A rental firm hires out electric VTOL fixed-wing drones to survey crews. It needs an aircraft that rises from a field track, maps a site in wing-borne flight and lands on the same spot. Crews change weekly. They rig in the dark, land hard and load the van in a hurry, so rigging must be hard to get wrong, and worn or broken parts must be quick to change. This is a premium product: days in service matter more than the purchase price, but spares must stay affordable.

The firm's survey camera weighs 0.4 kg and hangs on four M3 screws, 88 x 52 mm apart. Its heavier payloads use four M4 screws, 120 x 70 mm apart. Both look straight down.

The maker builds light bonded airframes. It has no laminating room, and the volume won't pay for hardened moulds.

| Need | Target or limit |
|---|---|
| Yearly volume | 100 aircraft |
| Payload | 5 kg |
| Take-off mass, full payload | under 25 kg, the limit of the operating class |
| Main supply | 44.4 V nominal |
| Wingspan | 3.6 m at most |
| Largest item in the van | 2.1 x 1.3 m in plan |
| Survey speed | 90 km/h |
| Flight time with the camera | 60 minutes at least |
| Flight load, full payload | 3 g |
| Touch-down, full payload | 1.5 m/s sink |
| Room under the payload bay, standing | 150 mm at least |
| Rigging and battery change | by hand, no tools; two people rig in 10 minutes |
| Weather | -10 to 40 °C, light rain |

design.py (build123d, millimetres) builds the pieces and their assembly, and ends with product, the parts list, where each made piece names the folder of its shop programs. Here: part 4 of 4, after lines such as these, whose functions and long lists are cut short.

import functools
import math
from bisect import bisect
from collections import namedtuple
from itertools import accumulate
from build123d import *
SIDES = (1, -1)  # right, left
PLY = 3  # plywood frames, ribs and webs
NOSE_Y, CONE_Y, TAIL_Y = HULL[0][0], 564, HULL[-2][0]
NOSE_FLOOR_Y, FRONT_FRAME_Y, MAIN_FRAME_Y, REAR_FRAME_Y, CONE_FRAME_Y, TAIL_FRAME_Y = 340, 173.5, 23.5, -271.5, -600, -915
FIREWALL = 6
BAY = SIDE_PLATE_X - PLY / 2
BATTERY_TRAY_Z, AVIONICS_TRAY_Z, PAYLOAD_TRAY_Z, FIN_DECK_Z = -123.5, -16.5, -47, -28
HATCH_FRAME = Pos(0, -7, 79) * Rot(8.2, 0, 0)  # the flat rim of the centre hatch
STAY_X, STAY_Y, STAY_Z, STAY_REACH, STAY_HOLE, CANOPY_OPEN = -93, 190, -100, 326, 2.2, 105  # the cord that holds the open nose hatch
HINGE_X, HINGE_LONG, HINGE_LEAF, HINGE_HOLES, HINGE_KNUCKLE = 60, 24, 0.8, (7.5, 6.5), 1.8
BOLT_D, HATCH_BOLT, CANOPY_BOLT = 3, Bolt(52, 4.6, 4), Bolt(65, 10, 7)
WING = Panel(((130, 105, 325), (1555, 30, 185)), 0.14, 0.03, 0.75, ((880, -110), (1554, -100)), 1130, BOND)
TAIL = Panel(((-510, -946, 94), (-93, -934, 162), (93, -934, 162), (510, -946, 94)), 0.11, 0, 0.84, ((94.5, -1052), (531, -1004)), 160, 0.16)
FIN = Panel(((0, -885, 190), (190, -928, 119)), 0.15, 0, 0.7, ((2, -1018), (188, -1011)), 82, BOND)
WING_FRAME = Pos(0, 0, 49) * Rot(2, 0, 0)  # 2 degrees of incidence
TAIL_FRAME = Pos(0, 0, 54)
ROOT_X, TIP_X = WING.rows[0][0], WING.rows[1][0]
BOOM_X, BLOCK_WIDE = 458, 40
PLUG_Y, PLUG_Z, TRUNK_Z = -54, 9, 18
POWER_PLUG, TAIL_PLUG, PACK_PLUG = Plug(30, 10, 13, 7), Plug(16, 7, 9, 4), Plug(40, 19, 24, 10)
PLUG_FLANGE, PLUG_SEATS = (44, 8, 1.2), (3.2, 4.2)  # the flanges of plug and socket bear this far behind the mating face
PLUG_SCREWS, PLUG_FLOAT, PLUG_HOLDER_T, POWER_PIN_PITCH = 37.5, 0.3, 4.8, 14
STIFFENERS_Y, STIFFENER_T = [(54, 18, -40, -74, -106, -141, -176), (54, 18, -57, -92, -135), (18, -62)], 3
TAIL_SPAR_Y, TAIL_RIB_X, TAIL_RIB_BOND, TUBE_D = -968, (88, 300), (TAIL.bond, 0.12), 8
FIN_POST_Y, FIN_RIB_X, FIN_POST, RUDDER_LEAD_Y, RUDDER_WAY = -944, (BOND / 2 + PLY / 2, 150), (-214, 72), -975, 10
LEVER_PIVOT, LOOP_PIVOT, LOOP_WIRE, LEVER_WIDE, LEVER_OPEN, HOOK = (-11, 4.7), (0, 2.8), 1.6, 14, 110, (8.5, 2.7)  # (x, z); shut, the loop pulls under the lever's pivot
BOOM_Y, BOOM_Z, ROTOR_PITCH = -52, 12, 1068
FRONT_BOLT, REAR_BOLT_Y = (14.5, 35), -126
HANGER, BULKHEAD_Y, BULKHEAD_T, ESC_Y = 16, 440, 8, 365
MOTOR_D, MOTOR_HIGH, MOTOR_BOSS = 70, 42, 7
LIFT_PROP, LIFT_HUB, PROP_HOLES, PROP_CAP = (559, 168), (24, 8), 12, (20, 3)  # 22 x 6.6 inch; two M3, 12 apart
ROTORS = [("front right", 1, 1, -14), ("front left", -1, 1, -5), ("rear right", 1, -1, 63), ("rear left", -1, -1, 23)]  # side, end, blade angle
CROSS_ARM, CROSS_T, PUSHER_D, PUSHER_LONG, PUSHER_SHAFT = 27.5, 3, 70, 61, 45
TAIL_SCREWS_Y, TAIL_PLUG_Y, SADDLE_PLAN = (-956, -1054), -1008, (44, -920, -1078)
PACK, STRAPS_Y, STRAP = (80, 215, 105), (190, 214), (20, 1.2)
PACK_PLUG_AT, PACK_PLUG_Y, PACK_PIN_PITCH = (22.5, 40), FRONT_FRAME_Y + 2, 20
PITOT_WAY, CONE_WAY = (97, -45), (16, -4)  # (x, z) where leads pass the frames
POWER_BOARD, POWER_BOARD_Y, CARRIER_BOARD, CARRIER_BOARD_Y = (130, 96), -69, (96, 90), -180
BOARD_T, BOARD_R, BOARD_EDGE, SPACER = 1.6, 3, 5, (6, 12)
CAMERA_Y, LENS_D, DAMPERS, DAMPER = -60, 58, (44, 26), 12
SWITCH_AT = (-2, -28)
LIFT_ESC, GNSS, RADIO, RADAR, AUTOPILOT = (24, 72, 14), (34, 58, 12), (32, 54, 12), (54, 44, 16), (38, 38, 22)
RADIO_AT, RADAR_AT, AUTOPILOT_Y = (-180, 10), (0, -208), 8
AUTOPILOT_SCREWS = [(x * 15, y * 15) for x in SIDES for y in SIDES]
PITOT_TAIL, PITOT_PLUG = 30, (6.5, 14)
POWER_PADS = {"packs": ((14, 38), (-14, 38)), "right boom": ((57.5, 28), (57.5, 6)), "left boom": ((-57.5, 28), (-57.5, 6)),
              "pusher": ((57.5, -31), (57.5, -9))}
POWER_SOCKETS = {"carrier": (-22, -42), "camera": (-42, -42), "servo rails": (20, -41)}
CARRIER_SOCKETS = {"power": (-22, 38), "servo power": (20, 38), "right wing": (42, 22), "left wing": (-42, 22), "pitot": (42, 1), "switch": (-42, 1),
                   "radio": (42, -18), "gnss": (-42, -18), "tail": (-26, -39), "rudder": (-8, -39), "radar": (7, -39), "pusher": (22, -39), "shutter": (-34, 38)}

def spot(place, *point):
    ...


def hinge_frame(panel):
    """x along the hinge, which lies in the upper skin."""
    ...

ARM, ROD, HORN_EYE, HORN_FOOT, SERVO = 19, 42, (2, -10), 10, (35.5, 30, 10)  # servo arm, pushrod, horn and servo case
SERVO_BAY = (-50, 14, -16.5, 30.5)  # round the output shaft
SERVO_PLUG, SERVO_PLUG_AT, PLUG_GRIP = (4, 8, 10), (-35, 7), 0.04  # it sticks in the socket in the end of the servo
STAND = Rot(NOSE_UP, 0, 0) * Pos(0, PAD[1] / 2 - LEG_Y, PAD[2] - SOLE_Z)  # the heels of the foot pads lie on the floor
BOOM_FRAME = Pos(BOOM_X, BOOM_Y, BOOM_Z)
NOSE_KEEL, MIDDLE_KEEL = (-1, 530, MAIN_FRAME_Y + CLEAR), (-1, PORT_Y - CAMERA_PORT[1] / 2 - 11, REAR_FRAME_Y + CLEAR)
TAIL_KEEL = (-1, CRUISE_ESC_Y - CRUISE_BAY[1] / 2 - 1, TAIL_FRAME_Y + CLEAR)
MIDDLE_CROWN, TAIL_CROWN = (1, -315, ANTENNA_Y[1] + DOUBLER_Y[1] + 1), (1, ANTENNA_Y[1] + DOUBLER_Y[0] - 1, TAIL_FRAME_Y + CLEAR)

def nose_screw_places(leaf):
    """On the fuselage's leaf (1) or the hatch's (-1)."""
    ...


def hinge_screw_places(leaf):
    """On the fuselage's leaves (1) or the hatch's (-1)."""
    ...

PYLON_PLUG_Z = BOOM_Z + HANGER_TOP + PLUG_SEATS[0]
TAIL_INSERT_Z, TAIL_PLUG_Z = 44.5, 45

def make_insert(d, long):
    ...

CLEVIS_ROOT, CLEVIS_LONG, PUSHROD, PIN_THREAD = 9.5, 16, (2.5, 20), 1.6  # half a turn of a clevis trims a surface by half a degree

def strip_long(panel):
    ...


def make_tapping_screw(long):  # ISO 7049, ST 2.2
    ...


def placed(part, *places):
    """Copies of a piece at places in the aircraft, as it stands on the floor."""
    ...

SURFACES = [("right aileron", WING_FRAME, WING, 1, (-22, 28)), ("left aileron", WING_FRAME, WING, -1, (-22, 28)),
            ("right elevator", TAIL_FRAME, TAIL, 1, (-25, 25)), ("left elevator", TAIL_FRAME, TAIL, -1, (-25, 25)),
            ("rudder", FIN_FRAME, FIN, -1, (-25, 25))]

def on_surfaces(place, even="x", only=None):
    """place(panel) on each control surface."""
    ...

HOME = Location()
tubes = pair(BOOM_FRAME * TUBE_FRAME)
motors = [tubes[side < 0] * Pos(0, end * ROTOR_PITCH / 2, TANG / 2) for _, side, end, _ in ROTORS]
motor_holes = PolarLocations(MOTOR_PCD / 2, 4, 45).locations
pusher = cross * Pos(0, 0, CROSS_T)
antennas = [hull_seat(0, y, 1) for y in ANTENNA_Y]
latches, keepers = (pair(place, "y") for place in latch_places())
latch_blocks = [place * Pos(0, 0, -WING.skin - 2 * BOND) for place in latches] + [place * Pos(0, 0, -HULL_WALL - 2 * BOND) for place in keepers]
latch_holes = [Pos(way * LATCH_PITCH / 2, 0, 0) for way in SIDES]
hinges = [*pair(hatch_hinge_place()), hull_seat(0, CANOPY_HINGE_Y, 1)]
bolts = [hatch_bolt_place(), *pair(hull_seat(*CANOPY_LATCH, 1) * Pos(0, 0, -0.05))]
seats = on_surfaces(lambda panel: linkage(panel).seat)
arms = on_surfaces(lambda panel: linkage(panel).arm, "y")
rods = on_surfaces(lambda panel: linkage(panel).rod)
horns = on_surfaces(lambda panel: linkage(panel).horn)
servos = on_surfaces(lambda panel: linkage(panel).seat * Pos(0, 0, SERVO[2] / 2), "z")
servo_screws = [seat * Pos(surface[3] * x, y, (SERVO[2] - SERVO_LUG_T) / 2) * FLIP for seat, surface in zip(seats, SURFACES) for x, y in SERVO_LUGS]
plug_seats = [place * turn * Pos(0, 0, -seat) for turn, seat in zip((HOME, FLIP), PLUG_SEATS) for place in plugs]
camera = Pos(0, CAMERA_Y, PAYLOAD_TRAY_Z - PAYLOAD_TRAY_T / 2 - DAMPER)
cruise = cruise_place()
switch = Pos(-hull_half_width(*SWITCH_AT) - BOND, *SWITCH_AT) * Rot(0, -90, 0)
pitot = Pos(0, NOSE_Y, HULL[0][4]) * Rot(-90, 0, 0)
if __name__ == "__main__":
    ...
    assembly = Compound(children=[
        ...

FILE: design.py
        *placed(make_tapping_screw(6.5), *hinge_screw_places(1), *hinge_screw_places(-1), *nose_screw_places(1), *nose_screw_places(-1)),  # Hinge screw
        *placed(make_tapping_screw(6.5), *servo_screws),  # Servo screw
        *placed(make_tapping_screw(6.5), *[seat * Pos(way * PLUG_SCREWS / 2, 0, PLUG_FLANGE[2]) for seat in plug_seats for way in SIDES]),  # Plug screw
        *placed(make_insert(3, 5), *[place * hole for place in latch_blocks for hole in latch_holes]),  # Insert M3
        *placed(make_insert(4, 8), *[Pos(0, y, TAIL_INSERT_Z) for y in TAIL_SCREWS_Y]),  # Insert M4
    ])

    def at(place, *point):
        return list(spot(STAND * place, *(point or (0, 0, 0))))

    def way(place, *direction):
        return list(spot(STAND * place, *direction) - spot(STAND * place, 0, 0, 0))

    def copies(name, *numbers):
        return [f"{name}-{n}" for n in numbers]

    def batch(name, number, size, skip=0):
        """The copies that belong to the number-th of several like sets."""
        return copies(name, *range(skip + size * (number - 1) + 1, skip + size * number + 1))

    def made(material, finish, *names):
        return {name: {"folder": name.lower().replace(" ", "_"), "material": material, "finish": finish} for name in names}

    def both(*names):
        return [f"{name} {hand}" for name in names for hand in HANDS.values()]

    def bought(name, finish, material, grams, **more):
        return {"bought": name, "finish": finish, "material": material, "grams": grams, **more}

    def thread_between(d, start, end, male=False):
        return {"male": male, "d": d, "pitch": {1.6: 0.35, 2.5: 0.45, 3: 0.5, 4: 0.7, 5: 0.8, 6: 1}[d], "from": list(start), "to": list(end)}

    def thread(d, x, y, z0, z1, male=False):
        return thread_between(d, (x, y, z0), (x, y, z1), male)

    HANDS = {1: "right", 2: "left"}
    RIBS = ["Root rib", "Inner boom rib", "Outer boom rib", "Closing rib", "Servo rib", "Outer rib", "Tip rib"]
    STIFFENERS = [[f"{bay} stiffener {letter}" for letter, _ in zip("ABCDEFG", row)] for bay, row in zip(("Inner", "Middle", "Outer"), STIFFENERS_Y)]
    SEAMS = {"Nose keel strip": NOSE_KEEL, "Middle keel strip": MIDDLE_KEEL, "Tail keel strip": TAIL_KEEL, "Middle crown strip": MIDDLE_CROWN, "Tail crown strip": TAIL_CROWN}
    HORN_RIBS = [*both("Aileron rib", "Elevator rib"), "Rudder rib"]
    SHELLS = ["Aileron shell right-1", "Aileron shell left-1", "Elevator shell right-1", "Elevator shell left-1", "Rudder shell-1"]
    SKINS = ["Aileron skin-1", "Aileron skin-2", "Elevator skin-1", "Elevator skin-2", "Rudder skin-1"]
    WEBS = ["Wing rear web-1", "Wing rear web-2", "Tail rear web-1", "Tail rear web-2", "Fin rear web-1"]
    SERVO_FRAMES = ["Servo frame right-1", "Servo frame left-1", "Servo frame right-2", "Servo frame left-2", "Servo frame left-3"]
    SERVO_SKINS = ["Wing lower skin right-1", "Wing lower skin left-1", "Tail lower skin-1", "Tail lower skin-1", "Fin skin right-1"]
    BRACES = ["Wing servo brace-1", "Wing servo brace-2", "Tail servo brace-1", "Tail servo brace-2", "Fin servo brace-1"]
    STRIPS = [*copies("Aileron hinge", 1, 2), *copies("Elevator hinge", 1, 2), "Rudder hinge-1"]
    BLADES = ["Lift propeller CCW-1", "Lift propeller CW-1", "Lift propeller CW-2", "Lift propeller CCW-2"]
    HALVES = ["Fuselage right-1", "Fuselage left-1"]
    DOUBLERS = ["Front antenna doubler-1", "Rear antenna doubler-1"]
    LIFT_UNIT = "brushless outrunner motor 6015, 170 rpm/V, 44.4 V 2200 W"
    PUSHER_UNIT = "brushless outrunner motor 6320, 24 slots and 28 poles, 230 rpm/V, 44.4 V 2400 W, with pinned propeller driver and left-hand M6 shaft"
    SERVO_UNIT = "digital thin-wing servo 10 mm, steel gears 300:1, 7.4 V, 1.1 N m, 0.11 s per 60 deg, 2.3 A at stall, with 3-pole socket and 19 mm arm"
    HINGE_UNIT, BOLT_UNIT = "stainless butt hinge 24 x 20", "spring-loaded hatch latch with 3 mm pin"
    LATCH_UNIT = "stainless over-centre draw latch with safety catch, 45 mm"
    CARBON, GLASS = ("black plastic", "carbon fibre"), ("#c9cfa8 plastic", "glass fibre laminate")
    base_threads = [thread(4, hole.position.X, hole.position.Y, 0, 7) for hole in motor_holes]
    pitot_thread = {**thread(5, 0, 0, -PITOT_TAIL, -PITOT_TAIL - 4), "pitch": 0.5}

    pieces = {
        **made("ASA", "white paint", *both("Fuselage", "Wing upper skin", "Wing lower skin", "Fin skin", "Aileron shell", "Elevator shell"), "Rudder shell", "Nose hatch",
               "Centre hatch", "Tail upper skin", "Tail lower skin", "Boom upper shell", "Boom lower shell", "Aileron skin", "Elevator skin", "Rudder skin"),
        **made("ASA", "white plastic", "Servo cover"),
        **made("PETG", "dark grey plastic", "Hatch coaming"),
        **made("PA12", "white paint", *both("Winglet", "Tail tip"), "Nose cone", "Fin foot", "Tail saddle", "Pylon", "Leg seat", "Camera hatch", "Controller frame"),
        **made("PA12", "white plastic", *both("Servo frame", "Front hanger", "Rear hanger", "Latch block", "Keeper block"), "Leg block", "Camera hatch frame", "Nose hinge block", "Hatch hinge block", "Hinge rail",
               "Front boom block", "Rear boom block", "Tail block", "Front screw seat", "Rear screw seat", "Control horn", "Boom bulkhead", "Boom cover rib",
               "Sleeve saddle", "Front antenna doubler", "Rear antenna doubler", "Plug holder", "Pack stop", "Pack retainer", *HORN_RIBS),
        **made("PA12", "black plastic", "Antenna collar"),
        **made("plywood", "plywood", *RIBS, "Nose floor frame", "Front frame", "Main frame", "Rear frame", "Cone frame", "Tail frame", "Fin deck", "Side plate", "Shoulder rib",
               "Battery tray", "Avionics tray", "Payload tray", "Nose sill", "Nose hatch rim", "Nose hatch former", "Spar web", "Wing rear web", "Tail rear web", "Fin rear web",
               "Inner tail rib", "Outer tail rib", "Upper fin rib", "Lower fin rib", "Wing servo brace", "Tail servo brace", "Fin servo brace", "Tray doubler",
               "Keel stringer", "Middle crown stringer", "Tail crown stringer"),
        **made("plywood", "light grey paint", "Firewall"),
        **made("aluminium 7075-T6", "light grey paint", "Leg"),
        **made("aluminium 6061-T6", "aluminium", "Motor plate", "Propeller cap", "Board spacer", "Front bush", "Rear bush", "Nut plate M4", "Nut plate M5"),
        **made("aluminium 6061-T6", "black anodised aluminium", "Cross mount", "Pusher washer"),
        **made("rubber EPDM", "black rubber", "Foot pad", "Tail skid", "Leg cushion"),
        **made("foam", "black foam", "Hatch gasket", "Sill gasket", "Arch gasket", "Pack pad"),
        **made("foam", "white foam", *sum(STIFFENERS, [])),
        **made("FR4", "black plastic", "Power board", "Carrier board"),
        "Main joiner": bought("ground carbon wing tube 30 x 28 x 960", *CARBON, 135),
        "Rear joiner": bought("ground carbon wing tube 16 x 12 x 960", *CARBON, 130),
        "Main centre sleeve": bought("glass-fibre sleeve for a 30 mm wing tube, 260 long", *GLASS, 22),
        "Rear centre sleeve": bought("glass-fibre sleeve for a 16 mm wing tube, 260 long", *GLASS, 12),
        "Main wing sleeve": bought("glass-fibre sleeve for a 30 mm wing tube, 351 long, one end shut", *GLASS, 31),
        "Rear wing sleeve": bought("glass-fibre sleeve for a 16 mm wing tube, 351 long, one end shut", *GLASS, 17),
        "Upper spar cap": bought("pultruded carbon strip 6 x 2, upper length", *CARBON, 26),
        "Lower spar cap": bought("pultruded carbon strip 6 x 2, lower length", *CARBON, 26),
        "Tail spar": bought("carbon tube 8 x 6 x 1008", *CARBON, 34),
        "Fin post": bought("carbon tube 8 x 6 x 286", *CARBON, 10),
        "Boom tube": bought("square carbon tube 20 x 20 x 1, 988 long", *CARBON, 116),
        **{name: bought(f"glass-fibre strip 25 x 0.5, {front - rear:.0f} long", *GLASS, round((front - rear) * 0.023, 1), flexible=True) for name, (_, front, rear) in SEAMS.items()},
        "Boom lip": bought("glass-fibre strip 10 x 0.5, 340 long", *GLASS, 3.1),
        "Pod lip": bought("glass-fibre strip 10 x 0.5, 124 long", *GLASS, 1.1, flexible=True),
        **{name: bought(f"glass tape 0.15 thick, laid in epoxy, for the {name.lower().replace(' nose tape', '')}", *GLASS, grams, flexible=True)
           for name, grams in (("Wing nose tape right", 7.5), ("Wing nose tape left", 7.5), ("Tail nose tape", 3.8), ("Fin nose tape", 0.9))},
        "Clevis": bought("aluminium clevis M2.5", "aluminium", "aluminium", 0.9,
                         threads=[thread_between(PUSHROD[0], (0, CLEVIS_LONG, 0), (0, CLEVIS_ROOT, 0)), thread_between(PIN_THREAD, (-1.15, 0, 0), (-3, 0, 0))]),
        "Clevis pin": bought("screw-in clevis pin 2 mm", "stainless steel", "stainless steel 304", 0.2, threads=[thread_between(PIN_THREAD, (-1.1, 0, 0), (-3, 0, 0), True)]),
        **{f"{name} hinge": bought(f"aramid hinge tape 12 x 0.3, {strip_long(panel):.0f} long", "white plastic", "fabric", strip_long(panel) / 250, flexible=True)
           for name, panel in (("Aileron", WING), ("Elevator", TAIL), ("Rudder", FIN))},
        "Servo": bought(SERVO_UNIT, "dark grey paint", "aluminium", 26),
        "Servo arm": bought(SERVO_UNIT, "aluminium", "aluminium", 2),
        "Servo plug": bought("keyed 3-pole servo plug 3 A", "black plastic", "PA6", 0.4),
        "Draw latch": bought(LATCH_UNIT, "stainless steel", "stainless steel 304", 4.5),
        "Latch lever": bought(LATCH_UNIT, "stainless steel", "stainless steel 304", 6),
        "Latch loop": bought(LATCH_UNIT, "stainless steel", "stainless steel 304", 1.2),
        "Latch keeper": bought("stainless keeper for a draw latch", "stainless steel", "stainless steel 304", 2.5),
        "Fixed hinge leaf": bought(HINGE_UNIT, "stainless steel", "stainless steel 304", 2.5),
        "Hatch hinge leaf": bought(HINGE_UNIT, "stainless steel", "stainless steel 304", 1.7),
        "Hatch latch case": bought(BOLT_UNIT, "black plastic", "PA6", 2.5),
        "Nose latch case": bought(f"{BOLT_UNIT}, deep pattern", "black plastic", "PA6", 4),
        "Centre latch pin": bought(BOLT_UNIT, "blackened steel", "stainless steel 304", 3),
        "Nose latch pin": bought(f"{BOLT_UNIT}, deep pattern", "blackened steel", "stainless steel 304", 4),
        "Lift motor base": bought(LIFT_UNIT, "black anodised aluminium", "aluminium", 50, threads=base_threads),
        "Lift stator": bought(LIFT_UNIT, "copper", "copper", 140),
        "Lift motor bearing": bought(LIFT_UNIT, "stainless steel", "bearing steel 100Cr6", 4),
        "Lift magnet ring": bought(LIFT_UNIT, "black paint", "steel", 77),
        "Lift rotor": bought(LIFT_UNIT, "aluminium", "aluminium", 45,
                             threads=[thread(3, side * PROP_HOLES / 2, 0, MOTOR_HIGH + MOTOR_BOSS, MOTOR_HIGH) for side in SIDES]),
        "Pusher motor base": bought(PUSHER_UNIT, "dark grey paint", "aluminium", 55, threads=base_threads),
        "Pusher stator": bought(PUSHER_UNIT, "copper", "copper", 190),
        "Pusher motor bearing": bought(PUSHER_UNIT, "stainless steel", "bearing steel 100Cr6", 4),
        "Pusher magnet ring": bought(PUSHER_UNIT, "#3c4248 paint", "steel", 92),
        "Pusher rotor": bought(PUSHER_UNIT, "#565e64 paint", "aluminium", 65, threads=[thread(6, 0, 0, PUSHER_LONG + 12, PUSHER_LONG + PUSHER_SHAFT, True)]),
        "Lift propeller CCW": bought("carbon propeller 22 x 6.6, counter-clockwise", "#55595e plastic", "carbon fibre", 52),
        "Lift propeller CW": bought("carbon propeller 22 x 6.6, clockwise", "#55595e plastic", "carbon fibre", 52),
        "Pusher propeller": bought("electric propeller 17 x 12", "#7b807c plastic", "PA6-GF30", 65),
        "Pusher nut": bought("nylon-insert nut M6, left-hand thread", "stainless steel", "stainless steel 304", 2.5, threads=[thread(6, 0, 0, 0, 7)]),
        "Lift controller": bought("potted brushless speed controller 44.4 V 60 A, IP67", "black anodised aluminium", "aluminium", 50),
        "Pusher controller": bought("potted brushless speed controller 44.4 V 100 A with flanged heat sink", "aluminium", "aluminium", 110),
        "Battery pack": bought("lithium battery pack 6S 22.2 V 40 Ah, 300 A peak, with 200 A fuse, protection board and thermistor", "#27457a plastic", "lithium cells", 3900),
        "Strap": bought("hook-and-loop strap 20 x 600", "black fabric", "fabric", 8, flexible=True),
        "Autopilot": bought("autopilot module with three inertial units and 80-pin board-to-board socket, 5 V 2.5 W", "dark grey paint", "aluminium", 35,
                            threads=[thread(2.5, x, y, 0, 6) for x, y in AUTOPILOT_SCREWS]),
        "GNSS receiver": bought("dual-antenna RTK GNSS receiver 5 V 1 W", "black anodised aluminium", "aluminium", 35),
        "Telemetry radio": bought("telemetry and control radio 900 MHz with built-in antenna, 5 V 4 W", "aluminium", "aluminium", 28),
        "Landing radar": bought("radar altimeter 24 GHz, 5 V 1 W", "black plastic", "ABS", 40),
        "Antenna": bought("helical GNSS antenna 26 x 58 with SMA plug", "black plastic", "ABS", 19),
        "Pitot probe": bought("digital pitot probe 5 V with M5 sensor connector", "aluminium", "aluminium", 9, threads=[{**pitot_thread, "male": True}]),
        "Pitot plug": bought("4-pole M5 sensor plug with screw ring", "black plastic", "PA6", 1.5, threads=[pitot_thread]),
        "Arming switch": bought("sealed momentary push button 12 mm with 5 V ring lamp", "red plastic", "PA6", 5),
        "Survey camera": bought("survey camera with 35 mm lens, 12 V 6 W", "black paint", "aluminium", 380),
        "Damper": bought("rubber vibration mount 12 x 12, M3 both ends", "black rubber", "rubber NR", 3, threads=[thread(3, 0, 0, 0, -5.5), thread(3, 0, 0, -DAMPER, 5.5 - DAMPER)]),
        "Power plug": bought("flanged blind-mate plug, 2 x 90 A (150 A peak) and 5 signal contacts", "black plastic", "PA6", 11),
        "Power socket": bought("flanged blind-mate socket, 2 x 90 A (150 A peak) and 5 signal contacts", "black plastic", "PA6", 11),
        "Tail plug": bought("6-pole plug 5 A", "green plastic", "PA6", 1.5),
        "Tail socket": bought("6-pole socket 5 A", "green plastic", "PA6", 1.5),
        "Pack plug": bought("anti-spark cable plug, 10 mm contacts, 180 A, 400 A peak", "black plastic", "PA6", 30),
        "Pack inlet": bought("panel inlet connector, 10 mm contacts, 180 A, 400 A peak", "black plastic", "PA6", 27),
        "Small grommet": bought("slit rubber grommet, 5 mm bore, for an 8 mm hole in a 3 mm panel", "black rubber", "rubber EPDM", 0.4),
        "Large grommet": bought("rubber grommet, 10 mm bore, for a 13 mm hole in a 3 mm panel", "black rubber", "rubber EPDM", 0.8),
        "Hatch stay": bought("braided polyester cord 1.5 mm", "black fabric", "fabric", 1.2, flexible=True),
        "Claw nut": bought("stainless claw nut M4", "stainless steel", "stainless steel 304", 1.4, threads=[thread(4, 0, 0, 1, 0.5 - FIREWALL)]),
        "Thumb screw": bought("knurled thumb screw DIN 464 M4 x 10", "stainless steel", "stainless steel 304", 8.5, threads=[thread(4, 0, 0, 0, -10, True)]),
        **{name: {"bought": size, "finish": "stainless steel"} for name, size in {
            "Screw M3x6": "ISO7380 M3x6", "Screw M3x8": "ISO7380 M3x8", "Screw M3x10": "ISO7380 M3x10",
            "Collar screw": "ISO4762 M3x14", "Collar nut": "ISO10511 M3", "Propeller screw": "ISO7380 M3x16",
            "Motor screw": "ISO4762 M4x10", "Mount screw": "ISO4762 M4x12", "Mount washer": "ISO7089 M4", "Tail screw": "ISO7380 M4x25", "Front boom screw": "ISO4762 M4x30",
            "Rear boom screw": "ISO4762 M5x35", "Leg screw": "ISO7380 M5x25", "Autopilot screw": "ISO4762 M2.5x6", "Pushrod": "ROD M2.5x20", "Pushrod nut": "ISO4032 M2.5",
            "Cover screw": "TAPPING 2.2x9.5", "Hinge screw": "TAPPING 2.2x6.5", "Servo screw": "TAPPING 2.2x6.5", "Plug screw": "TAPPING 2.2x6.5"}.items()},
        "Insert M3": {"bought": "INSERT M3x5"}, "Insert M4": {"bought": "INSERT M4x8"},
    }

    # ------------------------------------------------------------ what moves
    bodies, joints, loops, followers, drives = {"frame": []}, [], [], [], []

    def hinge(name, parts, place, axis, on="frame", **more):
        bodies[name] = parts
        joints.append({"name": name, "type": "hinge", "on": on, "moves": name, "at": at(place), "axis": way(place, *axis), **more})

    for n, (name, side, end, _) in enumerate(ROTORS, 1):
        hinge(f"{name} rotor", [f"Lift rotor-{n}", f"Lift magnet ring-{n}", BLADES[n - 1], f"Propeller cap-{n}", *batch("Propeller screw", n, 2)], motors[n - 1], (0, 0, side * end))
        drives.append({"joint": f"{name} rotor", "by": [f"Lift stator-{n}", f"Lift magnet ring-{n}"], "rated": 1.4, "peak": 2.5, "speed": 6200 * 6})
    hinge("pusher", [f"Pusher {part}-1" for part in ("rotor", "magnet ring", "propeller", "washer", "nut")], pusher, (0, 0, -1))
    drives.append({"joint": "pusher", "by": ["Pusher stator-1", "Pusher magnet ring-1"], "rated": 1.2, "peak": 2.5, "speed": 7500 * 6})
    servo_holds = {WING: 0.6, TAIL: 0.4, FIN: 0.5}  # N m at the hinge: a third of the servo's stall torque, through linkages of 1.66, 1.11 and 1.39 to 1
    for k, (name, _, panel, _, travel) in enumerate(SURFACES):
        n = k + 1
        hinge(name, [SHELLS[k], SKINS[k], f"{HORN_RIBS[k]}-1", f"Control horn-{n}"], on_surfaces(hinge_frame)[k], (1, 0, 0), range=list(travel), flexes=STRIPS[k])
        hinge(f"{name} servo", [f"Servo arm-{n}"], arms[k], (1, 0, 0))
        hinge(f"{name} rod", [f"Pushrod-{n}", *batch("Pushrod nut", n, 2), *batch("Clevis", n, 2), *batch("Clevis pin", n, 2)], rods[k], (1, 0, 0), on=name)
        loops.append({"between": [f"{name} rod", f"{name} servo"], "at": at(rods[k], 0, ROD, 0), "axis": way(rods[k], 1, 0, 0)})
        drives.append({"joint": name, "by": [f"Servo-{n}", f"Servo arm-{n}"], "rated": servo_holds[panel], "peak": 1.1, "speed": 230 if k < 2 else 360})
    hinge("hatch", ["Centre hatch-1", "Hinge rail-1", "Hatch latch case-1", *copies("Hatch hinge leaf", 1, 2), *batch("Hinge screw", 2, 4)],
          hinges[0] * Pos(0, 0, HINGE_KNUCKLE), (-1, 0, 0), range=[0, 162], after={"hatch latch": HATCH_BOLT.throw}, holds_by="hand")  # open, it leans on the front antenna
    hinge("battery hatch", [f"{name}-1" for name in ("Nose hatch", "Nose hatch rim", "Nose hatch former", "Hatch hinge block")]
          + [*copies("Nose latch case", 1, 2), "Hatch hinge leaf-3", *batch("Hinge screw", 6, 2)],
          hinges[2] * Pos(0, 0, HINGE_KNUCKLE), (-1, 0, 0), range=[0, CANOPY_OPEN], after={"right latch": CANOPY_BOLT.throw, "left latch": CANOPY_BOLT.throw}, holds_by="hand")
    sliders = [("hatch latch", "hatch", "Hatch latch case-1", "Centre latch pin-1", HATCH_BOLT)]
    sliders += [(f"{hand} latch", "battery hatch", f"Nose latch case-{n}", f"Nose latch pin-{n}", CANOPY_BOLT) for n, hand in HANDS.items()]
    for place, (name, on, case, pin, bolt) in zip(bolts, sliders):
        bodies[name] = [pin]
        joints.append({"name": name, "type": "slide", "on": on, "moves": name, "at": at(place, 0, 0, -bolt.deep), "axis": way(place, 0, 1, 0),
                       "range": [0, bolt.throw], "holds_by": [case, pin]})
    for (n, hand), place in zip(HANDS.items(), latches):
        lever, loop = (place * Pos(x, 0, z) for x, z in (LEVER_PIVOT, LOOP_PIVOT))
        hinge(f"{hand} wing latch", [f"Latch lever-{n}"], lever, (0, -1, 0), range=[0, LEVER_OPEN], holds_by=[f"Draw latch-{n}", f"Latch lever-{n}"])
        hinge(f"{hand} latch loop", [f"Latch loop-{n}"], loop, (0, -1, 0), on=f"{hand} wing latch", range=[-90, 0])
        followers.append({"joint": f"{hand} latch loop", "between": [f"Latch loop-{n}", f"Latch keeper-{n}"], "toward": 1})

    # ------------------------------------------------------------ what holds
    # Screws in tapped metal go in with thread lock, which is not listed
    joins = []

    def join(firsts, seconds, how="glue"):
        joins.extend([a, b, how] for a in ([firsts] if isinstance(firsts, str) else firsts) for b in ([seconds] if isinstance(seconds, str) else seconds))

    join(HALVES[0], HALVES[1])
    join(HALVES, [f"{name}-1" for name in ("Nose cone", "Nose floor frame", "Front frame", "Main frame", "Rear frame", "Cone frame", "Tail frame", "Firewall", "Nose sill", "Hatch coaming",
                                           "Camera hatch frame", "Tail saddle", "Controller frame", "Nose hinge block", *SEAMS)] + copies("Antenna collar", 1, 2) + DOUBLERS)
    join("Keel stringer-1", ["Tail keel strip-1", "Cone frame-1", "Tail frame-1"])
    join("Tail crown stringer-1", ["Tail crown strip-1", "Cone frame-1", "Tail frame-1"])
    join("Middle crown stringer-1", ["Middle crown strip-1", "Rear frame-1"])
    join("Pack retainer-1", ["Main frame-1", "Pack pad-1"])
    join("Pack stop-1", "Pack pad-2")
    for grommets, frame in ((["Small grommet-1"], "Main frame-1"), (["Small grommet-2"], "Front frame-1"), (copies("Large grommet", 1, 2), "Cone frame-1")):
        join(grommets, frame, "snap")
    join("Sill gasket-1", "Nose sill-1")
    join("Arch gasket-1", "Front frame-1")
    join("Hatch stay-1", ["Front frame-1", "Nose hatch rim-1"], "tie")
    join(copies("Side plate", 1, 2), ["Main frame-1", "Rear frame-1", "Avionics tray-1", "Payload tray-1", "Main centre sleeve-1", "Rear centre sleeve-1", "Hatch coaming-1"])
    join("Battery tray-1", ["Main frame-1", "Front frame-1", "Nose floor frame-1", "Tray doubler-1"])
    join("Fin deck-1", ["Tail frame-1", "Firewall-1", "Fin post-1"])
    join(batch("Claw nut", 1, 4), "Firewall-1", "press")
    join(batch("Claw nut", 2, 4), "Payload tray-1", "press")
    join("Claw nut-9", "Tray doubler-1", "press")
    join("Pitot probe-1", "Nose cone-1")
    join("Arming switch-1", HALVES[1])
    # These three and the lift controllers sit on double-sided tape and can be cut free
    join("Telemetry radio-1", "Side plate-1")
    join("GNSS receiver-1", "Side plate-2")
    join("Landing radar-1", "Avionics tray-1")
    join(copies("Pack inlet", 1, 2), "Front frame-1")
    join(copies("Strap", 1, 2), ["Battery tray-1", *copies("Battery pack", 1, 2)], "tie")  # closed by hook and loop
    join("Nose hatch-1", ["Nose hatch rim-1", "Nose hatch former-1", "Hatch hinge block-1", *copies("Nose latch case", 1, 2)])
    join("Nose hatch rim-1", "Nose hatch former-1")
    join("Centre hatch-1", ["Hinge rail-1", "Hatch latch case-1"])
    join("Hatch gasket-1", "Hatch coaming-1")
    tail_skins, fin_skins = ["Tail upper skin-1", "Tail lower skin-1"], ["Fin skin left-1", "Fin skin right-1"]
    tail_ribs = ["Tail block-1", *batch("Inner tail rib", 1, 4), *copies("Outer tail rib", 1, 2)]
    join(*tail_skins)
    join(tail_skins, tail_ribs + WEBS[2:4] + ["Tail tip right-1", "Tail tip left-1", "Tail nose tape-1", *BRACES[2:4]])
    join("Tail spar-1", tail_ribs)
    join(tail_skins[0], ["Front screw seat-1", "Rear screw seat-1"])
    join("Tail plug-1", "Tail block-1")
    join("Tail saddle-1", ["Tail socket-1", "Fin post-1"])
    join(copies("Insert M4", 1, 2), "Tail saddle-1", "press")  # all inserts are knurled and melted in
    join(*fin_skins)
    join(fin_skins, ["Upper fin rib-1", "Lower fin rib-1", "Fin foot-1", "Fin nose tape-1", WEBS[4], BRACES[4]])
    join("Fin post-1", ["Upper fin rib-1", "Lower fin rib-1", "Fin foot-1"])
    join("Tail skid-1", "Fin foot-1")
    join("Upper fin rib-1", HALVES)
    for n, hand in HANDS.items():
        skins = [f"Wing upper skin {hand}-1", f"Wing lower skin {hand}-1"]
        wing_ribs = [f"{name}-{n}" for name in RIBS]
        blocks = [f"Front boom block-{n}", f"Rear boom block-{n}"]
        bays = [[f"{name}-{n}" for name in row] for row in STIFFENERS]
        shells = [f"Boom upper shell-{n}", f"Boom lower shell-{n}"]
        formers = [f"Front hanger {hand}-1", f"Rear hanger {hand}-1", *copies("Boom bulkhead", n, n + 2)]
        join(*skins)
        join(skins, wing_ribs + sum(bays, []) + [WEBS[n - 1], f"Winglet {hand}-1", f"Wing nose tape {hand}-1"])
        for bay, rib in zip(bays, (1, 3, 4)):
            join(bay, wing_ribs[rib])
        join(f"Spar web-{n}", wing_ribs + [f"Upper spar cap-{n}", f"Lower spar cap-{n}"])
        join(skins[0], f"Upper spar cap-{n}")
        join(f"Latch block {hand}-1", [skins[0], wing_ribs[0], f"Main wing sleeve-{n}"])
        join(skins[1], f"Lower spar cap-{n}")
        join([f"Main wing sleeve-{n}", f"Rear wing sleeve-{n}"], wing_ribs[:3])
        join(copies("Sleeve saddle", n, n + 2), [f"Main wing sleeve-{n}", f"Spar web-{n}"])
        join(blocks, wing_ribs[1:3] + skins)
        join(f"Plug holder-{n}", wing_ribs[0])
        join(f"Rear bush-{n}", blocks[1])
        join(batch("Front bush", n, 2), formers[0])
        join(f"Shoulder rib-{n}", [HALVES[n - 1], f"Plug holder-{n + 2}", "Main centre sleeve-1", "Rear centre sleeve-1"])
        join(f"Keeper block {hand}-1", [HALVES[n - 1], f"Shoulder rib-{n}", "Main centre sleeve-1"])
        join(batch("Insert M3", n, 2), f"Latch block {hand}-1", "press")
        join(batch("Insert M3", n + 2, 2), f"Keeper block {hand}-1", "press")
        join(f"Nut plate M4-{n}", blocks[0])
        join(f"Nut plate M5-{n}", formers[1])
        join(shells[1], batch("Boom lip", n, 4) + batch("Pod lip", n, 2))
        join(shells[0], copies("Boom cover rib", n, n + 2))
        join([shells[1], f"Boom tube-{n}"], formers)
        join(f"Boom tube-{n}", copies("Motor plate", n, n + 2) + copies("Lift controller", n, n + 2))
        join(f"Pylon-{n}", shells[0])
        join(f"Leg seat-{n}", [HALVES[n - 1], f"Leg cushion-{n}"])
        join(f"Leg block-{n}", [HALVES[n - 1], "Battery tray-1", "Front frame-1", f"Nut plate M5-{n + 2}"])
        join(f"Antenna collar-{n}", DOUBLERS[n - 1])
        join(f"Foot pad-{n}", "Leg-1")
        join(f"Antenna collar-{n}", f"Antenna-{n}", "clamp")
        join(f"Pack plug-{n}", f"Pack inlet-{n}", "press")  # these and the servo plugs are held by their spring contacts and pulled by hand

    for k in range(len(SURFACES)):
        join([SHELLS[k], f"{HORN_RIBS[k]}-1"], [SKINS[k], f"Control horn-{k + 1}"])
        join(SHELLS[k], f"{HORN_RIBS[k]}-1")
        join(STRIPS[k], [WEBS[k], SHELLS[k]])
        join(SERVO_FRAMES[k], [SERVO_SKINS[k], BRACES[k]])
        join(BRACES[k], WEBS[k])
        join(f"Servo plug-{k + 1}", f"Servo-{k + 1}", "press")

    # ------------------------------------------------------------ order of assembly
    RIGHT, LEFT, FORE, AFT, ABOVE, BELOW = (1, 0, 0), (-1, 0, 0), (0, 1, 0), (0, -1, 0), (0, 0, 1), (0, 0, -1)

    def put(names, direction=None, travel=60, place=HOME):
        step = {"put": [names] if isinstance(names, str) else names}
        return {**step, "from": way(place, *direction), "travel": travel} if direction else step

    def led(names, *moves):
        return {**put(names), "path": [way(HOME, *move) for move in moves]}

    def group(name, members, *how):
        return [{"group": name, "steps": members}, put(f"@{name}", *how)]

    def latch_block(name, n, *how):
        return group(name.lower(), [put(f"{name}-1"), put(batch("Insert M3", n, 2), ABOVE, 15, latch_blocks[n - 1])], *how)

    def connector(kind, n):
        k = n + 4 * (kind == "socket")
        return [put(names, ABOVE, 30, plug_seats[k - 1]) for names in (f"Power {kind}-{n}", batch("Plug screw", k, 2))]

    def control_steps(k):
        n, name, seat, line = k + 1, SURFACES[k][0], seats[k], on_surfaces(hinge_frame)[k]
        surface = [put(SHELLS[k]), put(f"{HORN_RIBS[k]}-1", ABOVE, 40, line), put(SKINS[k], ABOVE, 40, line), put(f"Control horn-{n}", BELOW, 20, horns[k])]
        rod = [put(f"Pushrod-{n}"), *[put(copy, end, 20, rods[k]) for part in ("Pushrod nut", "Clevis") for copy, end in zip(batch(part, n, 2), (AFT, FORE))]]
        return [put(SERVO_FRAMES[k], BELOW, 40, seat), put(STRIPS[k], AFT, 100, line), *group(name, surface, AFT, 100, SURFACES[k][1]),
                *group(f"{name} servo", [put([f"Servo-{n}", f"Servo arm-{n}"]), put(f"Servo plug-{n}", LEFT, 15, servos[k])], BELOW, 40, seat),
                *[put(names, BELOW, 40, seat) for names in (batch("Servo screw", n, 2), f"Servo cover-{n}", batch("Cover screw", n, 4))],
                *group(f"{name} rod", rod, BELOW, 30, rods[k]), put(batch("Clevis pin", n, 2), (SURFACES[k][3], 0, 0), 12, rods[k])]

    def boom_steps(n):
        hand, tube, (front, rear) = HANDS[n], tubes[n - 1], (n, n + 2)
        todo = [put(f"Boom tube-{n}"), *group(f"{hand} front hanger", [put(f"Front hanger {hand}-1"), put(batch("Front bush", n, 2), BELOW)], FORE, 450),
                *group(f"{hand} rear hanger", [put(f"Rear hanger {hand}-1"), put(f"Nut plate M5-{n}", AFT, 30), *connector("plug", n + 2)], AFT, 560)]
        for k, direction in ((front, FORE), (rear, AFT)):
            todo += [put(f"Boom bulkhead-{k}", direction, 80), put(f"Motor plate-{k}", direction), put(f"Lift controller-{k}", ABOVE, 40, tube)]
        todo += group(f"{hand} lower shell", [put(f"Boom lower shell-{n}"), put(batch("Boom lip", n, 4) + batch("Pod lip", n, 2), ABOVE, 30)], BELOW)
        for k in (front, rear):
            motor = [f"Lift {part}-{k}" for part in ("motor base", "stator", "magnet ring", "rotor")] + batch("Lift motor bearing", k, 2)
            todo += [put(motor, ABOVE, 60, tube), put(batch("Motor screw", k, 4), BELOW, 40, tube)]
        cover = [put(f"Boom upper shell-{n}"), put(copies("Boom cover rib", front, rear), BELOW), put(f"Pylon-{n}", ABOVE)]
        return todo + [*group(f"{hand} boom cover", cover, ABOVE, 80), put(batch("Cover screw", 7 + n, 4), BELOW, 40)]

    def wing_steps(n):
        hand, side = HANDS[n], SIDES[n - 1]
        laid, under, inward, outward = (ABOVE, 80, WING_FRAME), (BELOW, 80, WING_FRAME), (-side, 0, 0), (side, 0, 0)
        return [put(f"Spar web-{n}"), put(f"Lower spar cap-{n}", *under), put([f"{name}-{n}" for name in RIBS], *laid),
                put(copies("Sleeve saddle", n, n + 2), *laid), put(f"Upper spar cap-{n}", *laid), put(f"Plug holder-{n}", *laid),
                *group(f"{hand} front block", [put(f"Front boom block-{n}"), put(f"Nut plate M4-{n}", outward, 50)], *laid),
                put(f"Rear boom block-{n}", *laid), put([f"{name}-{n}" for name in sum(STIFFENERS, [])], *laid),
                put([f"Main wing sleeve-{n}", f"Rear wing sleeve-{n}"], inward, 380), put(f"Wing nose tape {hand}-1", FORE, 30, WING_FRAME),
                put(f"Wing lower skin {hand}-1", *under), put(WEBS[n - 1], *laid), put(BRACES[n - 1], *laid), *latch_block(f"Latch block {hand}", n, *laid),
                put(f"Wing upper skin {hand}-1", *laid), put(f"Rear bush-{n}", ABOVE), *connector("plug", n), *connector("socket", n + 2),
                put(f"Winglet {hand}-1", outward), *control_steps(n - 1),
                *group(f"{hand} boom", boom_steps(n), BELOW, 100), put(batch("Front boom screw", n, 2), BELOW, 80), put(f"Rear boom screw-{n}", ABOVE)]

    def half_steps(n):
        inward = (-SIDES[n - 1], 0, 0)
        return [put(HALVES[n - 1]), put(f"Shoulder rib-{n}", inward, 160), put(f"Plug holder-{n + 2}", inward, 160), *connector("socket", n),
                *latch_block(f"Keeper block {HANDS[n]}", n + 2, inward, 160)]

    skeleton = [put("Side plate-1"),
                *group("avionics tray", [put("Avionics tray-1"), put(batch("Board spacer", 1, 8), ABOVE), put(batch("Screw M3x8", 1, 8), BELOW), put("Landing radar-1", BELOW)], LEFT),
                *group("payload tray", [put("Payload tray-1"), put(batch("Claw nut", 2, 4), ABOVE), put(batch("Damper", 1, 4), BELOW), put(batch("Screw M3x10", 1, 4), ABOVE)], LEFT),
                put("Side plate-2", LEFT), put("Main frame-1", FORE), put("Rear frame-1", AFT), put("Battery tray-1", FORE),
                *group("pack retainer", [put("Pack retainer-1"), put("Pack pad-1", BELOW, 20)], FORE),
                put("Front frame-1", FORE, 260), put(copies("Pack inlet", 1, 2), FORE), put(["Nose floor frame-1", "Tray doubler-1"], BELOW), put("Claw nut-9", BELOW),
                put("Hatch coaming-1", ABOVE), put(copies("Small grommet", 1, 2), FORE, 20), put("Arch gasket-1", FORE),
                *[step for n, hand in HANDS.items() for step in group(f"{hand} leg block", [put(f"Leg block-{n}"), put(f"Nut plate M5-{n + 2}", AFT, 40)], BELOW)],
                put("Nose keel strip-1", BELOW)]
    cone = [put("Cone frame-1"), put(copies("Large grommet", 1, 2), FORE, 20), put("Keel stringer-1", BELOW), put("Tail keel strip-1", BELOW),
            put("Tail crown stringer-1", ABOVE), put("Tail crown strip-1", ABOVE)]
    stern = [put("Firewall-1"), put(batch("Claw nut", 1, 4), FORE), put("Fin deck-1", FORE), put("Tail frame-1", FORE)]
    fin = [put("Fin post-1"), put("Upper fin rib-1", ABOVE, 100), put("Lower fin rib-1", BELOW, 100), put("Fin nose tape-1", FORE, 30), put(fin_skins[1], RIGHT),
           put(WEBS[4], LEFT), put(BRACES[4], LEFT), put(fin_skins[0], LEFT), put("Fin foot-1", BELOW), put("Tail skid-1", BELOW), *control_steps(4)]
    tailplane = [put("Tail spar-1"), *group("tail block", [put("Tail block-1"), put("Tail plug-1", BELOW)], RIGHT, 540),
                 *[put(rib, (RIGHT, LEFT)[k % 2], 520) for k, rib in enumerate(tail_ribs[1:])], put("Tail nose tape-1", FORE, 30),
                 put(tail_skins[1], BELOW), put(WEBS[2:4], ABOVE), put(BRACES[2:4], ABOVE), put(tail_skins[0], ABOVE), put("Tail tip right-1", RIGHT), put("Tail tip left-1", LEFT),
                 put(["Front screw seat-1", "Rear screw seat-1"], ABOVE), *control_steps(2), *control_steps(3)]
    drive = [put([f"Pusher {part}-1" for part in ("motor base", "stator", "magnet ring", "rotor")] + copies("Pusher motor bearing", 1, 2)),
             put("Cross mount-1", FORE), put(batch("Motor screw", 5, 4), FORE)]
    centre_hatch = [put("Centre hatch-1"), put("Hinge rail-1", BELOW, 40, HATCH_FRAME),
                    {**put(["Hatch latch case-1", "Centre latch pin-1"]), "path": [way(bolts[0], 0, 6.6, -0.1), way(bolts[0], 0, 0, -40)]}]
    nose_hatch = [put("Nose hatch-1"), put("Hatch hinge block-1", BELOW), *[put([f"Nose latch case-{n}", f"Nose latch pin-{n}"], BELOW, 30, bolts[n]) for n in HANDS],
                  put("Nose hatch rim-1", BELOW), put("Nose hatch former-1", AFT)]
    order = [
        *half_steps(1), *group("skeleton", skeleton, LEFT, 260), *group("stern", stern, LEFT, 120),
        *group("cone frame", cone, LEFT, 260), put(["Middle keel strip-1", "Middle crown strip-1"], LEFT, 260), put("Middle crown stringer-1", LEFT, 260),
        put(["Nose cone-1", "Nose sill-1", "Camera hatch frame-1", *DOUBLERS], LEFT, 260),
        *group("left half", [*half_steps(2), put("Arming switch-1", LEFT)], LEFT, 200), put(["Main centre sleeve-1", "Rear centre sleeve-1"], RIGHT, 300),
        led("Nose hinge block-1", (0, 0, -4), (0, -40, 0), (0, 0, 100)),
        *group("saddle", [put("Tail saddle-1"), put([*copies("Insert M4", 1, 2), "Tail socket-1"], ABOVE)], ABOVE), *group("fin", fin, BELOW, 120),
        *[put(names, ABOVE, 40, cruise) for names in ("Controller frame-1", "Pusher controller-1", batch("Cover screw", 7, 4))], put("Sill gasket-1", ABOVE, 100),
        put(copies("Leg seat", 1, 2), BELOW), put(copies("Leg cushion", 1, 2), BELOW), put("Leg-1", BELOW), put(copies("Leg screw", 1, 2), BELOW), put(copies("Foot pad", 1, 2), BELOW),
        *group("pusher drive", drive, AFT), put(batch("Mount washer", 1, 2), RIGHT), put(batch("Mount washer", 2, 2), LEFT), put(batch("Mount screw", 1, 4), AFT),
        led("Telemetry radio-1", (-20, 0, 0), (0, 0, 150)), led("GNSS receiver-1", (20, 0, 0), (0, 0, 150)),
        led("Power board-1", (0, 0, 5), (0, -95, 0), (0, 0, 150)), put(batch("Screw M3x6", 3, 4), ABOVE, 120),
        *group("autopilot", [put("Carrier board-1"), put("Autopilot-1", ABOVE), put(batch("Autopilot screw", 1, 4), BELOW, 20)], ABOVE, 150), put(batch("Screw M3x6", 4, 4), ABOVE, 120),
        put("Survey camera-1", BELOW, 120), put(batch("Screw M3x8", 3, 4), BELOW, 120), put("Camera hatch-1", BELOW), put(batch("Cover screw", 6, 4), BELOW),
        put("Pitot probe-1", FORE), led("Pitot plug-1", (0, -100, 0), (0, 0, 150)),
        *[step for n, place in enumerate(antennas, 1) for step in (
            put(f"Antenna collar-{n}", ABOVE, 40, place), put(batch("Cover screw", n, 1, 36), ABOVE, 40, place), put(f"Antenna-{n}", ABOVE, 60, place),
            put(f"Collar screw-{n}", AFT, 30, place), put(f"Collar nut-{n}", FORE, 30, place))],
        put("Hatch gasket-1", ABOVE, 40, HATCH_FRAME), {"group": "centre hatch", "steps": centre_hatch},
        {**put("@centre hatch"), "turn": {"at": at(bolts[0], 0, 3 - HATCH_BOLT.long, -HATCH_BOLT.deep), "axis": [1, 0, 0], "angle": 2.5},
         "path": [way(bolts[0], 0, 6, 0.4), way(HOME, 0, 0, 80)]},
        *[put([f"Fixed hinge leaf-{n}", f"Hatch hinge leaf-{n}"], ABOVE) for n in HANDS], put(batch("Hinge screw", 1, 8), ABOVE, 30, hinges[0]),
        *group("tailplane", tailplane, ABOVE), put(batch("Mount washer", 3, 2), ABOVE), put(copies("Tail screw", 1, 2), ABOVE),
        put(["Main joiner-1", "Rear joiner-1"], RIGHT, 700), *group("right wing", wing_steps(1), RIGHT, 420), *group("left wing", wing_steps(2), LEFT, 420),
        put(copies("Latch keeper", 1, 2), ABOVE), *[put(batch("Screw M3x6", n + 2, 2), ABOVE, 30, place) for n, place in zip(HANDS, keepers)],
        *[led([f"Draw latch-{n}", f"Latch lever-{n}", f"Latch loop-{n}"], (-1.5 * side, 0, 0.1), (0, 0, 40)) for n, side in zip(HANDS, SIDES)],
        *[{**put(batch("Screw M3x6", n, 2), ABOVE, 30, place), "aside": {f"Latch {part}-{n}": way(place, -42, 0, 20) for part in ("lever", "loop")}} for n, place in zip(HANDS, latches)],
        *[step for n, place in enumerate(motors, 1) for step in (
            put(BLADES[n - 1], ABOVE, 40, place), put(f"Propeller cap-{n}", ABOVE, 40, place), put(batch("Propeller screw", n, 2), ABOVE, 40, place))],
        put("Pusher propeller-1", AFT), put("Pusher washer-1", AFT), put("Pusher nut-1", AFT),
        *[led(f"Battery pack-{n}", (0, 162, 0), (0, 0, 250)) for n in HANDS],
        *group("pack stop", [put("Pack stop-1"), put("Pack pad-2", AFT, 20)], ABOVE, 250), put("Thumb screw-1", ABOVE, 250),
        {**put(copies("Strap", 1, 2)), "in_place": "tied"}, put(copies("Pack plug", 1, 2), FORE),
        {"group": "nose hatch", "steps": nose_hatch},
        {**led("@nose hatch", (0, 5, 0.2), (0, 0, 150)), "turn": {"at": at(bolts[1], 0, 1.5 - CANOPY_BOLT.long, -CANOPY_BOLT.deep / 2), "axis": [1, 0, 0], "angle": 3.8}},
        put(["Fixed hinge leaf-3", "Hatch hinge leaf-3"], ABOVE), put(batch("Hinge screw", 3, 4), ABOVE, 30, hinges[2]), {**put("Hatch stay-1"), "in_place": "tied"},
    ]

    # ------------------------------------------------------------ the harness
    # Rails, all from the power board:
    #   44.4 V bus: two fused 6S packs, put in series by a link between their inlets; 180 A anti-spark plugs, 6 AWG, two 250 A terminals.
    #   Hover takes 90 A with the camera and 130 A with the full payload, the transition 170 A, and all five motors 254 A for a second.
    #   Five 5 A converters, each behind a 2 A fuse: 7.4 V right and 7.4 V left (aileron and elevator, 2 x 2.3 A at stall), 7.4 V rudder,
    #   12 V (camera), 5 V (autopilot, GNSS receiver, radio, radar, pitot probe, current sensor).
    # Lift motors: 23 to 33 A in hover, 50 A peak. 10 AWG through the 90 A root and boom plugs, 12 AWG to a 60 A controller each, three phase leads.
    # Pusher: 54 A peak; a 100 A controller in the belly, 12 AWG, three phase leads. The controllers are sensorless and brake electrically.
    # The motor branches have no fuses of their own, since one that blew in hover would drop the aircraft; each controller limits its current.
    # Servos: own driver and position sensor, and a 3 A contact pair each; carrier sockets "right wing", "left wing", "tail" and "rudder".
    # Sensors: pitot on I2C; GNSS (two antennas on coax), radio and radar on a UART each; inertial units in the autopilot.
    # Stop: the lit arming button toggles a latch that gates all five motor signals. It starts safe whenever the packs are plugged in, and in
    #   flight the autopilot locks the button out; there the radio's kill command stops the motors. Either pack plug cuts their power.
    #   The button's lead has the only 1.5 mm pitch plug on the carrier board, so it can't change places with a sensor's.
    # The booms are open to cooling air and drain through their outlets; what lies in them is potted.
    # Grey leads and coax have several cores, their return among them, and are drawn as one strand
    # Ring lugs with screws and boots, bullet and signal plugs, sleeving and the slack to draw out a plug or servo are not drawn
    cables = []
    RED, BLACK, PHASE, SIGNAL = "red rubber", "black rubber", "blue rubber", "grey rubber"
    AWG = {6: 8, 10: 5.5, 12: 4.5}
    BOARD_TOP, TERMINALS_HIGH, LEAD = AVIONICS_TRAY_Z + PLY / 2 + SPACER[1] + BOARD_T, (8.5, 13.5), 2.4

    def cable(d, finish, *corners, side=1):
        """Straight runs between the corners, with bends of up to six diameters' radius; side -1 gives the image on the left."""
        corners = [Vector(side * p.X, p.Y, p.Z) for p in map(Vector, corners)]
        runs = [b - a for a, b in zip(corners, corners[1:])]
        needs = [0, *(math.tan(math.radians(a.get_angle(b) / 2)) + 1e-6 for a, b in zip(runs, runs[1:])), 0]
        radii = [(run.length - 0.5) / (a + b + 1e-6) for run, a, b in zip(runs, needs, needs[1:])]
        points = [(corners[0], runs[0])]
        for k in range(1, len(runs)):
            back = needs[k] * min(6 * d, radii[k - 1], radii[k])
            points += [(corners[k] - runs[k - 1].normalized() * back, runs[k - 1]), (corners[k] + runs[k].normalized() * back, runs[k])][:1 + (back > 0.5)]
        cables.append({"d": d, "finish": finish, "through": [["frame", at(HOME, *p), way(HOME, *run.normalized())] for p, run in points + [(corners[-1], runs[-1])]]})

    def pad(name, pole, z):
        x, y = POWER_PADS[name][pole]
        return (x, y + POWER_BOARD_Y, BOARD_TOP + TERMINALS_HIGH[name == "packs"]), (x, y + POWER_BOARD_Y, z)

    def socket(name, z):
        (x, y), board_y = (POWER_SOCKETS[name], POWER_BOARD_Y) if name in POWER_SOCKETS else (CARRIER_SOCKETS[name], CARRIER_BOARD_Y)
        return (x, y + board_y, BOARD_TOP), (x, y + board_y, z)

    def along(place, *points):
        return [spot(place, *point) for point in points]

    def through_cone(x, z=0):
        return [(x, CONE_FRAME_Y + way * (30 + z), CONE_WAY[1] + z) for way in SIDES]

    def servo_lead(k):
        return along(seats[k], *[(SURFACES[k][3] * x, SERVO_PLUG_AT[1], SERVO[2] / 2) for x in (SERVO_BAY[0] - 8, SERVO_PLUG_AT[0] - SERVO_PLUG[2])])

    root_in, root_out = ROOT_X - POWER_PLUG.deep, ROOT_X + POWER_PLUG.deep
    plug_y, plug_z, socket_top = PACK_PLUG_Y, PACK_PLUG_AT[1], PYLON_PLUG_Z + POWER_PLUG.deep
    for pole, colour in enumerate((RED, BLACK)):
        for side in SIDES:
            x = side * PACK_PLUG_AT[0] - SIDES[pole] * PACK_PIN_PITCH / 2
            cable(AWG[6], colour, (x, 232, BATTERY_TRAY_Z + PLY / 2 + PACK[2]), (x, 232, plug_z), (x, plug_y + PACK_PLUG.deep, plug_z))
        x = SIDES[pole] * (PACK_PLUG_AT[0] - PACK_PIN_PITCH / 2)
        cable(AWG[6], colour, *pad("packs", pole, 38), (x, 50, 32), (x, 130, plug_z), (x, plug_y - PACK_PLUG.deep, plug_z))
        x, z = 8 * SIDES[pole], 26 + 7 * pole
        cable(AWG[12], colour, *pad("pusher", pole, z), (57, -215, z), (42 + x, -280, 0), *along(cruise, (x, -62, -13), (x, -40, -13)))
    link = [(PACK_PLUG_AT[0] + PACK_PIN_PITCH / 2, y, z) for y, z in ((plug_y - PACK_PLUG.deep, plug_z), (140, plug_z), (97, 18))]
    cable(AWG[6], RED, *link, *[(-x, y, z) for x, y, z in link[::-1]])
    cable(LEAD, SIGNAL, *socket("pusher", 18), (22, -282, 5), *along(cruise, (0, -54, -15), (0, -40, -15)))
    for x, z in ((-2.3, -1.3), (0, 2.7), (2.3, -1.3)):  # with slack to draw the controller out of the belly
        cable(AWG[12], PHASE, *along(cruise, (4 * x, 40, -13), (4 * x, 150, -28 - 2 * z)), *through_cone(CONE_WAY[0] + x, z),
              (CONE_WAY[0] + 0.3 + x, TAIL_Y - CROSS_T, z))

    for side in SIDES:
        for d, colour, pin, start in ((AWG[10], RED, 1, pad("right boom", 0, 56)), (AWG[10], BLACK, -1, pad("right boom", 1, 56)),
                                      (3.5, SIGNAL, 0, (*socket("right wing", 30), (42, PLUG_Y, 30), (75, PLUG_Y, 56)))):
            y = PLUG_Y + pin * POWER_PIN_PITCH / 2
            cable(d, colour, *start, (100, y, 56), (root_in, y, 56), side=side)
            cable(d, colour, (root_out, y, 56), (170, y, 56), (400, y, 64), (BOOM_X, y, 65.5), (BOOM_X, y, socket_top), side=side)
        run = [(x, PLUG_Y - 12.5, z) for x, z in ((root_out, PLUG_Z), (300, PLUG_Z), (420, TRUNK_Z), (500, TRUNK_Z))]
        cable(LEAD, SIGNAL, *along(WING_FRAME, *run), spot(seats[0], -78, 7, 14), *servo_lead(0), side=side)
        cable(2, SIGNAL, *along(TAIL_FRAME, (TAIL_PLUG.wide / 2, TAIL_PLUG_Y, -1.2), (TAIL_RIB_X[0], TAIL_PLUG_Y + 6, 0)), *servo_lead(2), side=side)
        for end in SIDES:
            for d, colour, x, lane, z in ((AWG[12], RED, 2.5, 1, 12.8), (AWG[12], BLACK, -2.5, -1, 12.8), (2, SIGNAL, 3.8, 1, 16.2)):
                hanger = [(11.5 * lane, REAR_BOLT_Y - BOOM_Y + y, z - 3.5) for y in (HANGER, -HANGER) if end < 0]
                cable(d, colour, *along(BOOM_FRAME, (x, PLUG_Y - BOOM_Y + end * POWER_PLUG.long / 2, z), *hanger, (6 * lane, end * (ESC_Y - LIFT_ESC[1] / 2), z - 5)), side=side)
            for x in (-4.7, 0, 4.7):
                way_out = ((ESC_Y + LIFT_ESC[1] / 2, 18), (BULKHEAD_Y + 10, 18), (BULKHEAD_Y + 40, 14.2), ((ROTOR_PITCH - MOTOR_D) / 2 + 1.2, 14.2))
                cable(AWG[12], PHASE, *along(tubes[0], *[(x, end * y, z) for y, z in way_out]), side=side)
        cable(LEAD, SIGNAL, *socket("radio", 17), (BAY - RADIO[2], CARRIER_BOARD_Y + CARRIER_SOCKETS["radio"][1], 17), side=side)  # on the left: GNSS
    cable(3, SIGNAL, *socket("carrier", 24), *socket("power", 24)[::-1])
    cable(5, SIGNAL, *socket("servo rails", 28), *socket("servo power", 28)[::-1])
    cable(3, SIGNAL, *socket("tail", 20), *through_cone(-CONE_WAY[0] - 2), (-18, TAIL_FRAME_Y, 12), (-18, -975, 12), (0, TAIL_PLUG_Y, 12), (0, TAIL_PLUG_Y, TAIL_PLUG_Z - TAIL_PLUG.deep))
    cable(LEAD, SIGNAL, *socket("rudder", 20), *through_cone(2 - CONE_WAY[0]), (-12, TAIL_FRAME_Y, 0), (-12, -952, 0), (0, RUDDER_LEAD_Y, 0), (0, RUDDER_LEAD_Y, -48), *servo_lead(4))
    cable(LEAD, SIGNAL, *socket("pitot", 16), (60, -179, 16), (62, -128, 14), (PITOT_WAY[0], -118, 12), *[(PITOT_WAY[0], y, PITOT_WAY[1]) for y in (-10, 300)], (70, 440, -45),
          *along(pitot, (0, 0, -70), (0, 0, -PITOT_TAIL - PITOT_PLUG[1])))
    cable(LEAD, SIGNAL, *socket("switch", 16), (-64, -179, 16), (-68, SWITCH_AT[0], 16), (-68, *SWITCH_AT), spot(switch, 0, 0, -16))
    cable(LEAD, SIGNAL, *socket("radar", 18), (7, -246, 18), (7, -246, -26), (7, RADAR_AT[1] - RADAR[1] / 2, -26))
    for name, x, y in (("camera", -30, -134), ("shutter", -20, -148)):
        cable(LEAD, SIGNAL, *socket(name, 22), (-55, y, 22), (-55, y, -70), (x, -112, -85), (x, CAMERA_Y - 32, -85))
    coax_x = GNSS[2] / 2 - BAY
    cable(2, BLACK, *along(antennas[0], (0, 0, -9), (0, 0, -21)), (-45, 100, 52), (-58, MAIN_FRAME_Y, 36), (coax_x, -20, 24), (coax_x, RADIO_AT[0] + GNSS[1] / 2, 20))
    cable(2, BLACK, *along(antennas[1], (0, 0, -9), (0, 0, -45)), (-45, -400, 0), (-60, REAR_FRAME_Y, 8), (coax_x, -240, 10), (coax_x, RADIO_AT[0] - GNSS[1] / 2, 10))

    lift = [f"{name} rotor" for name, *_ in ROTORS]
    product = {
        "name": "Lift-and-cruise VTOL survey aircraft, 3.2 m span",
        "yearly": 100,
        "pieces": pieces, "bodies": bodies, "joins": joins, "joints": joints, "loops": loops, "followers": followers, "drives": drives, "cables": cables, "order": order,
        "slings": [["Hatch stay-1", "frame", "battery hatch"]],
        "balances": True,
        "tools": [{"on": "Payload tray-1", "at": at(camera), "payload_kg": 5}],
        "show": [
            {"move": {"right aileron": 28, "left aileron": -22, "right elevator": -25, "left elevator": -25, "rudder": 25}, "seconds": 0.7},
            {"move": {"right aileron": -22, "left aileron": 28, "right elevator": 25, "left elevator": 25, "rudder": -25}, "seconds": 0.9},
            {"move": {**{name: 0 for name, *_ in SURFACES}, **dict.fromkeys(lift, 720)}, "seconds": 1.4, "steady": True},
            {"move": {**dict.fromkeys(lift, 1800), "pusher": 1080}, "seconds": 1.6, "steady": True},
            {"move": {"pusher": 2520, "right aileron": -10, "left aileron": 12, "right elevator": -8, "left elevator": -8, "rudder": 8}, "seconds": 1.6, "steady": True},
        ],
        "spec": {"size": [3200, None, None], "grams": 15400, "volts": 44.4,
                 "loads": [{"on": "Lift motor base-1", "newtons": 100, "way": way(motors[0], 0, 0, 1), "at": at(motors[0])},  # full thrust
                           {"on": "Pusher motor base-1", "newtons": 70, "way": way(pusher, 0, 0, -1), "at": at(pusher)}]},
    }
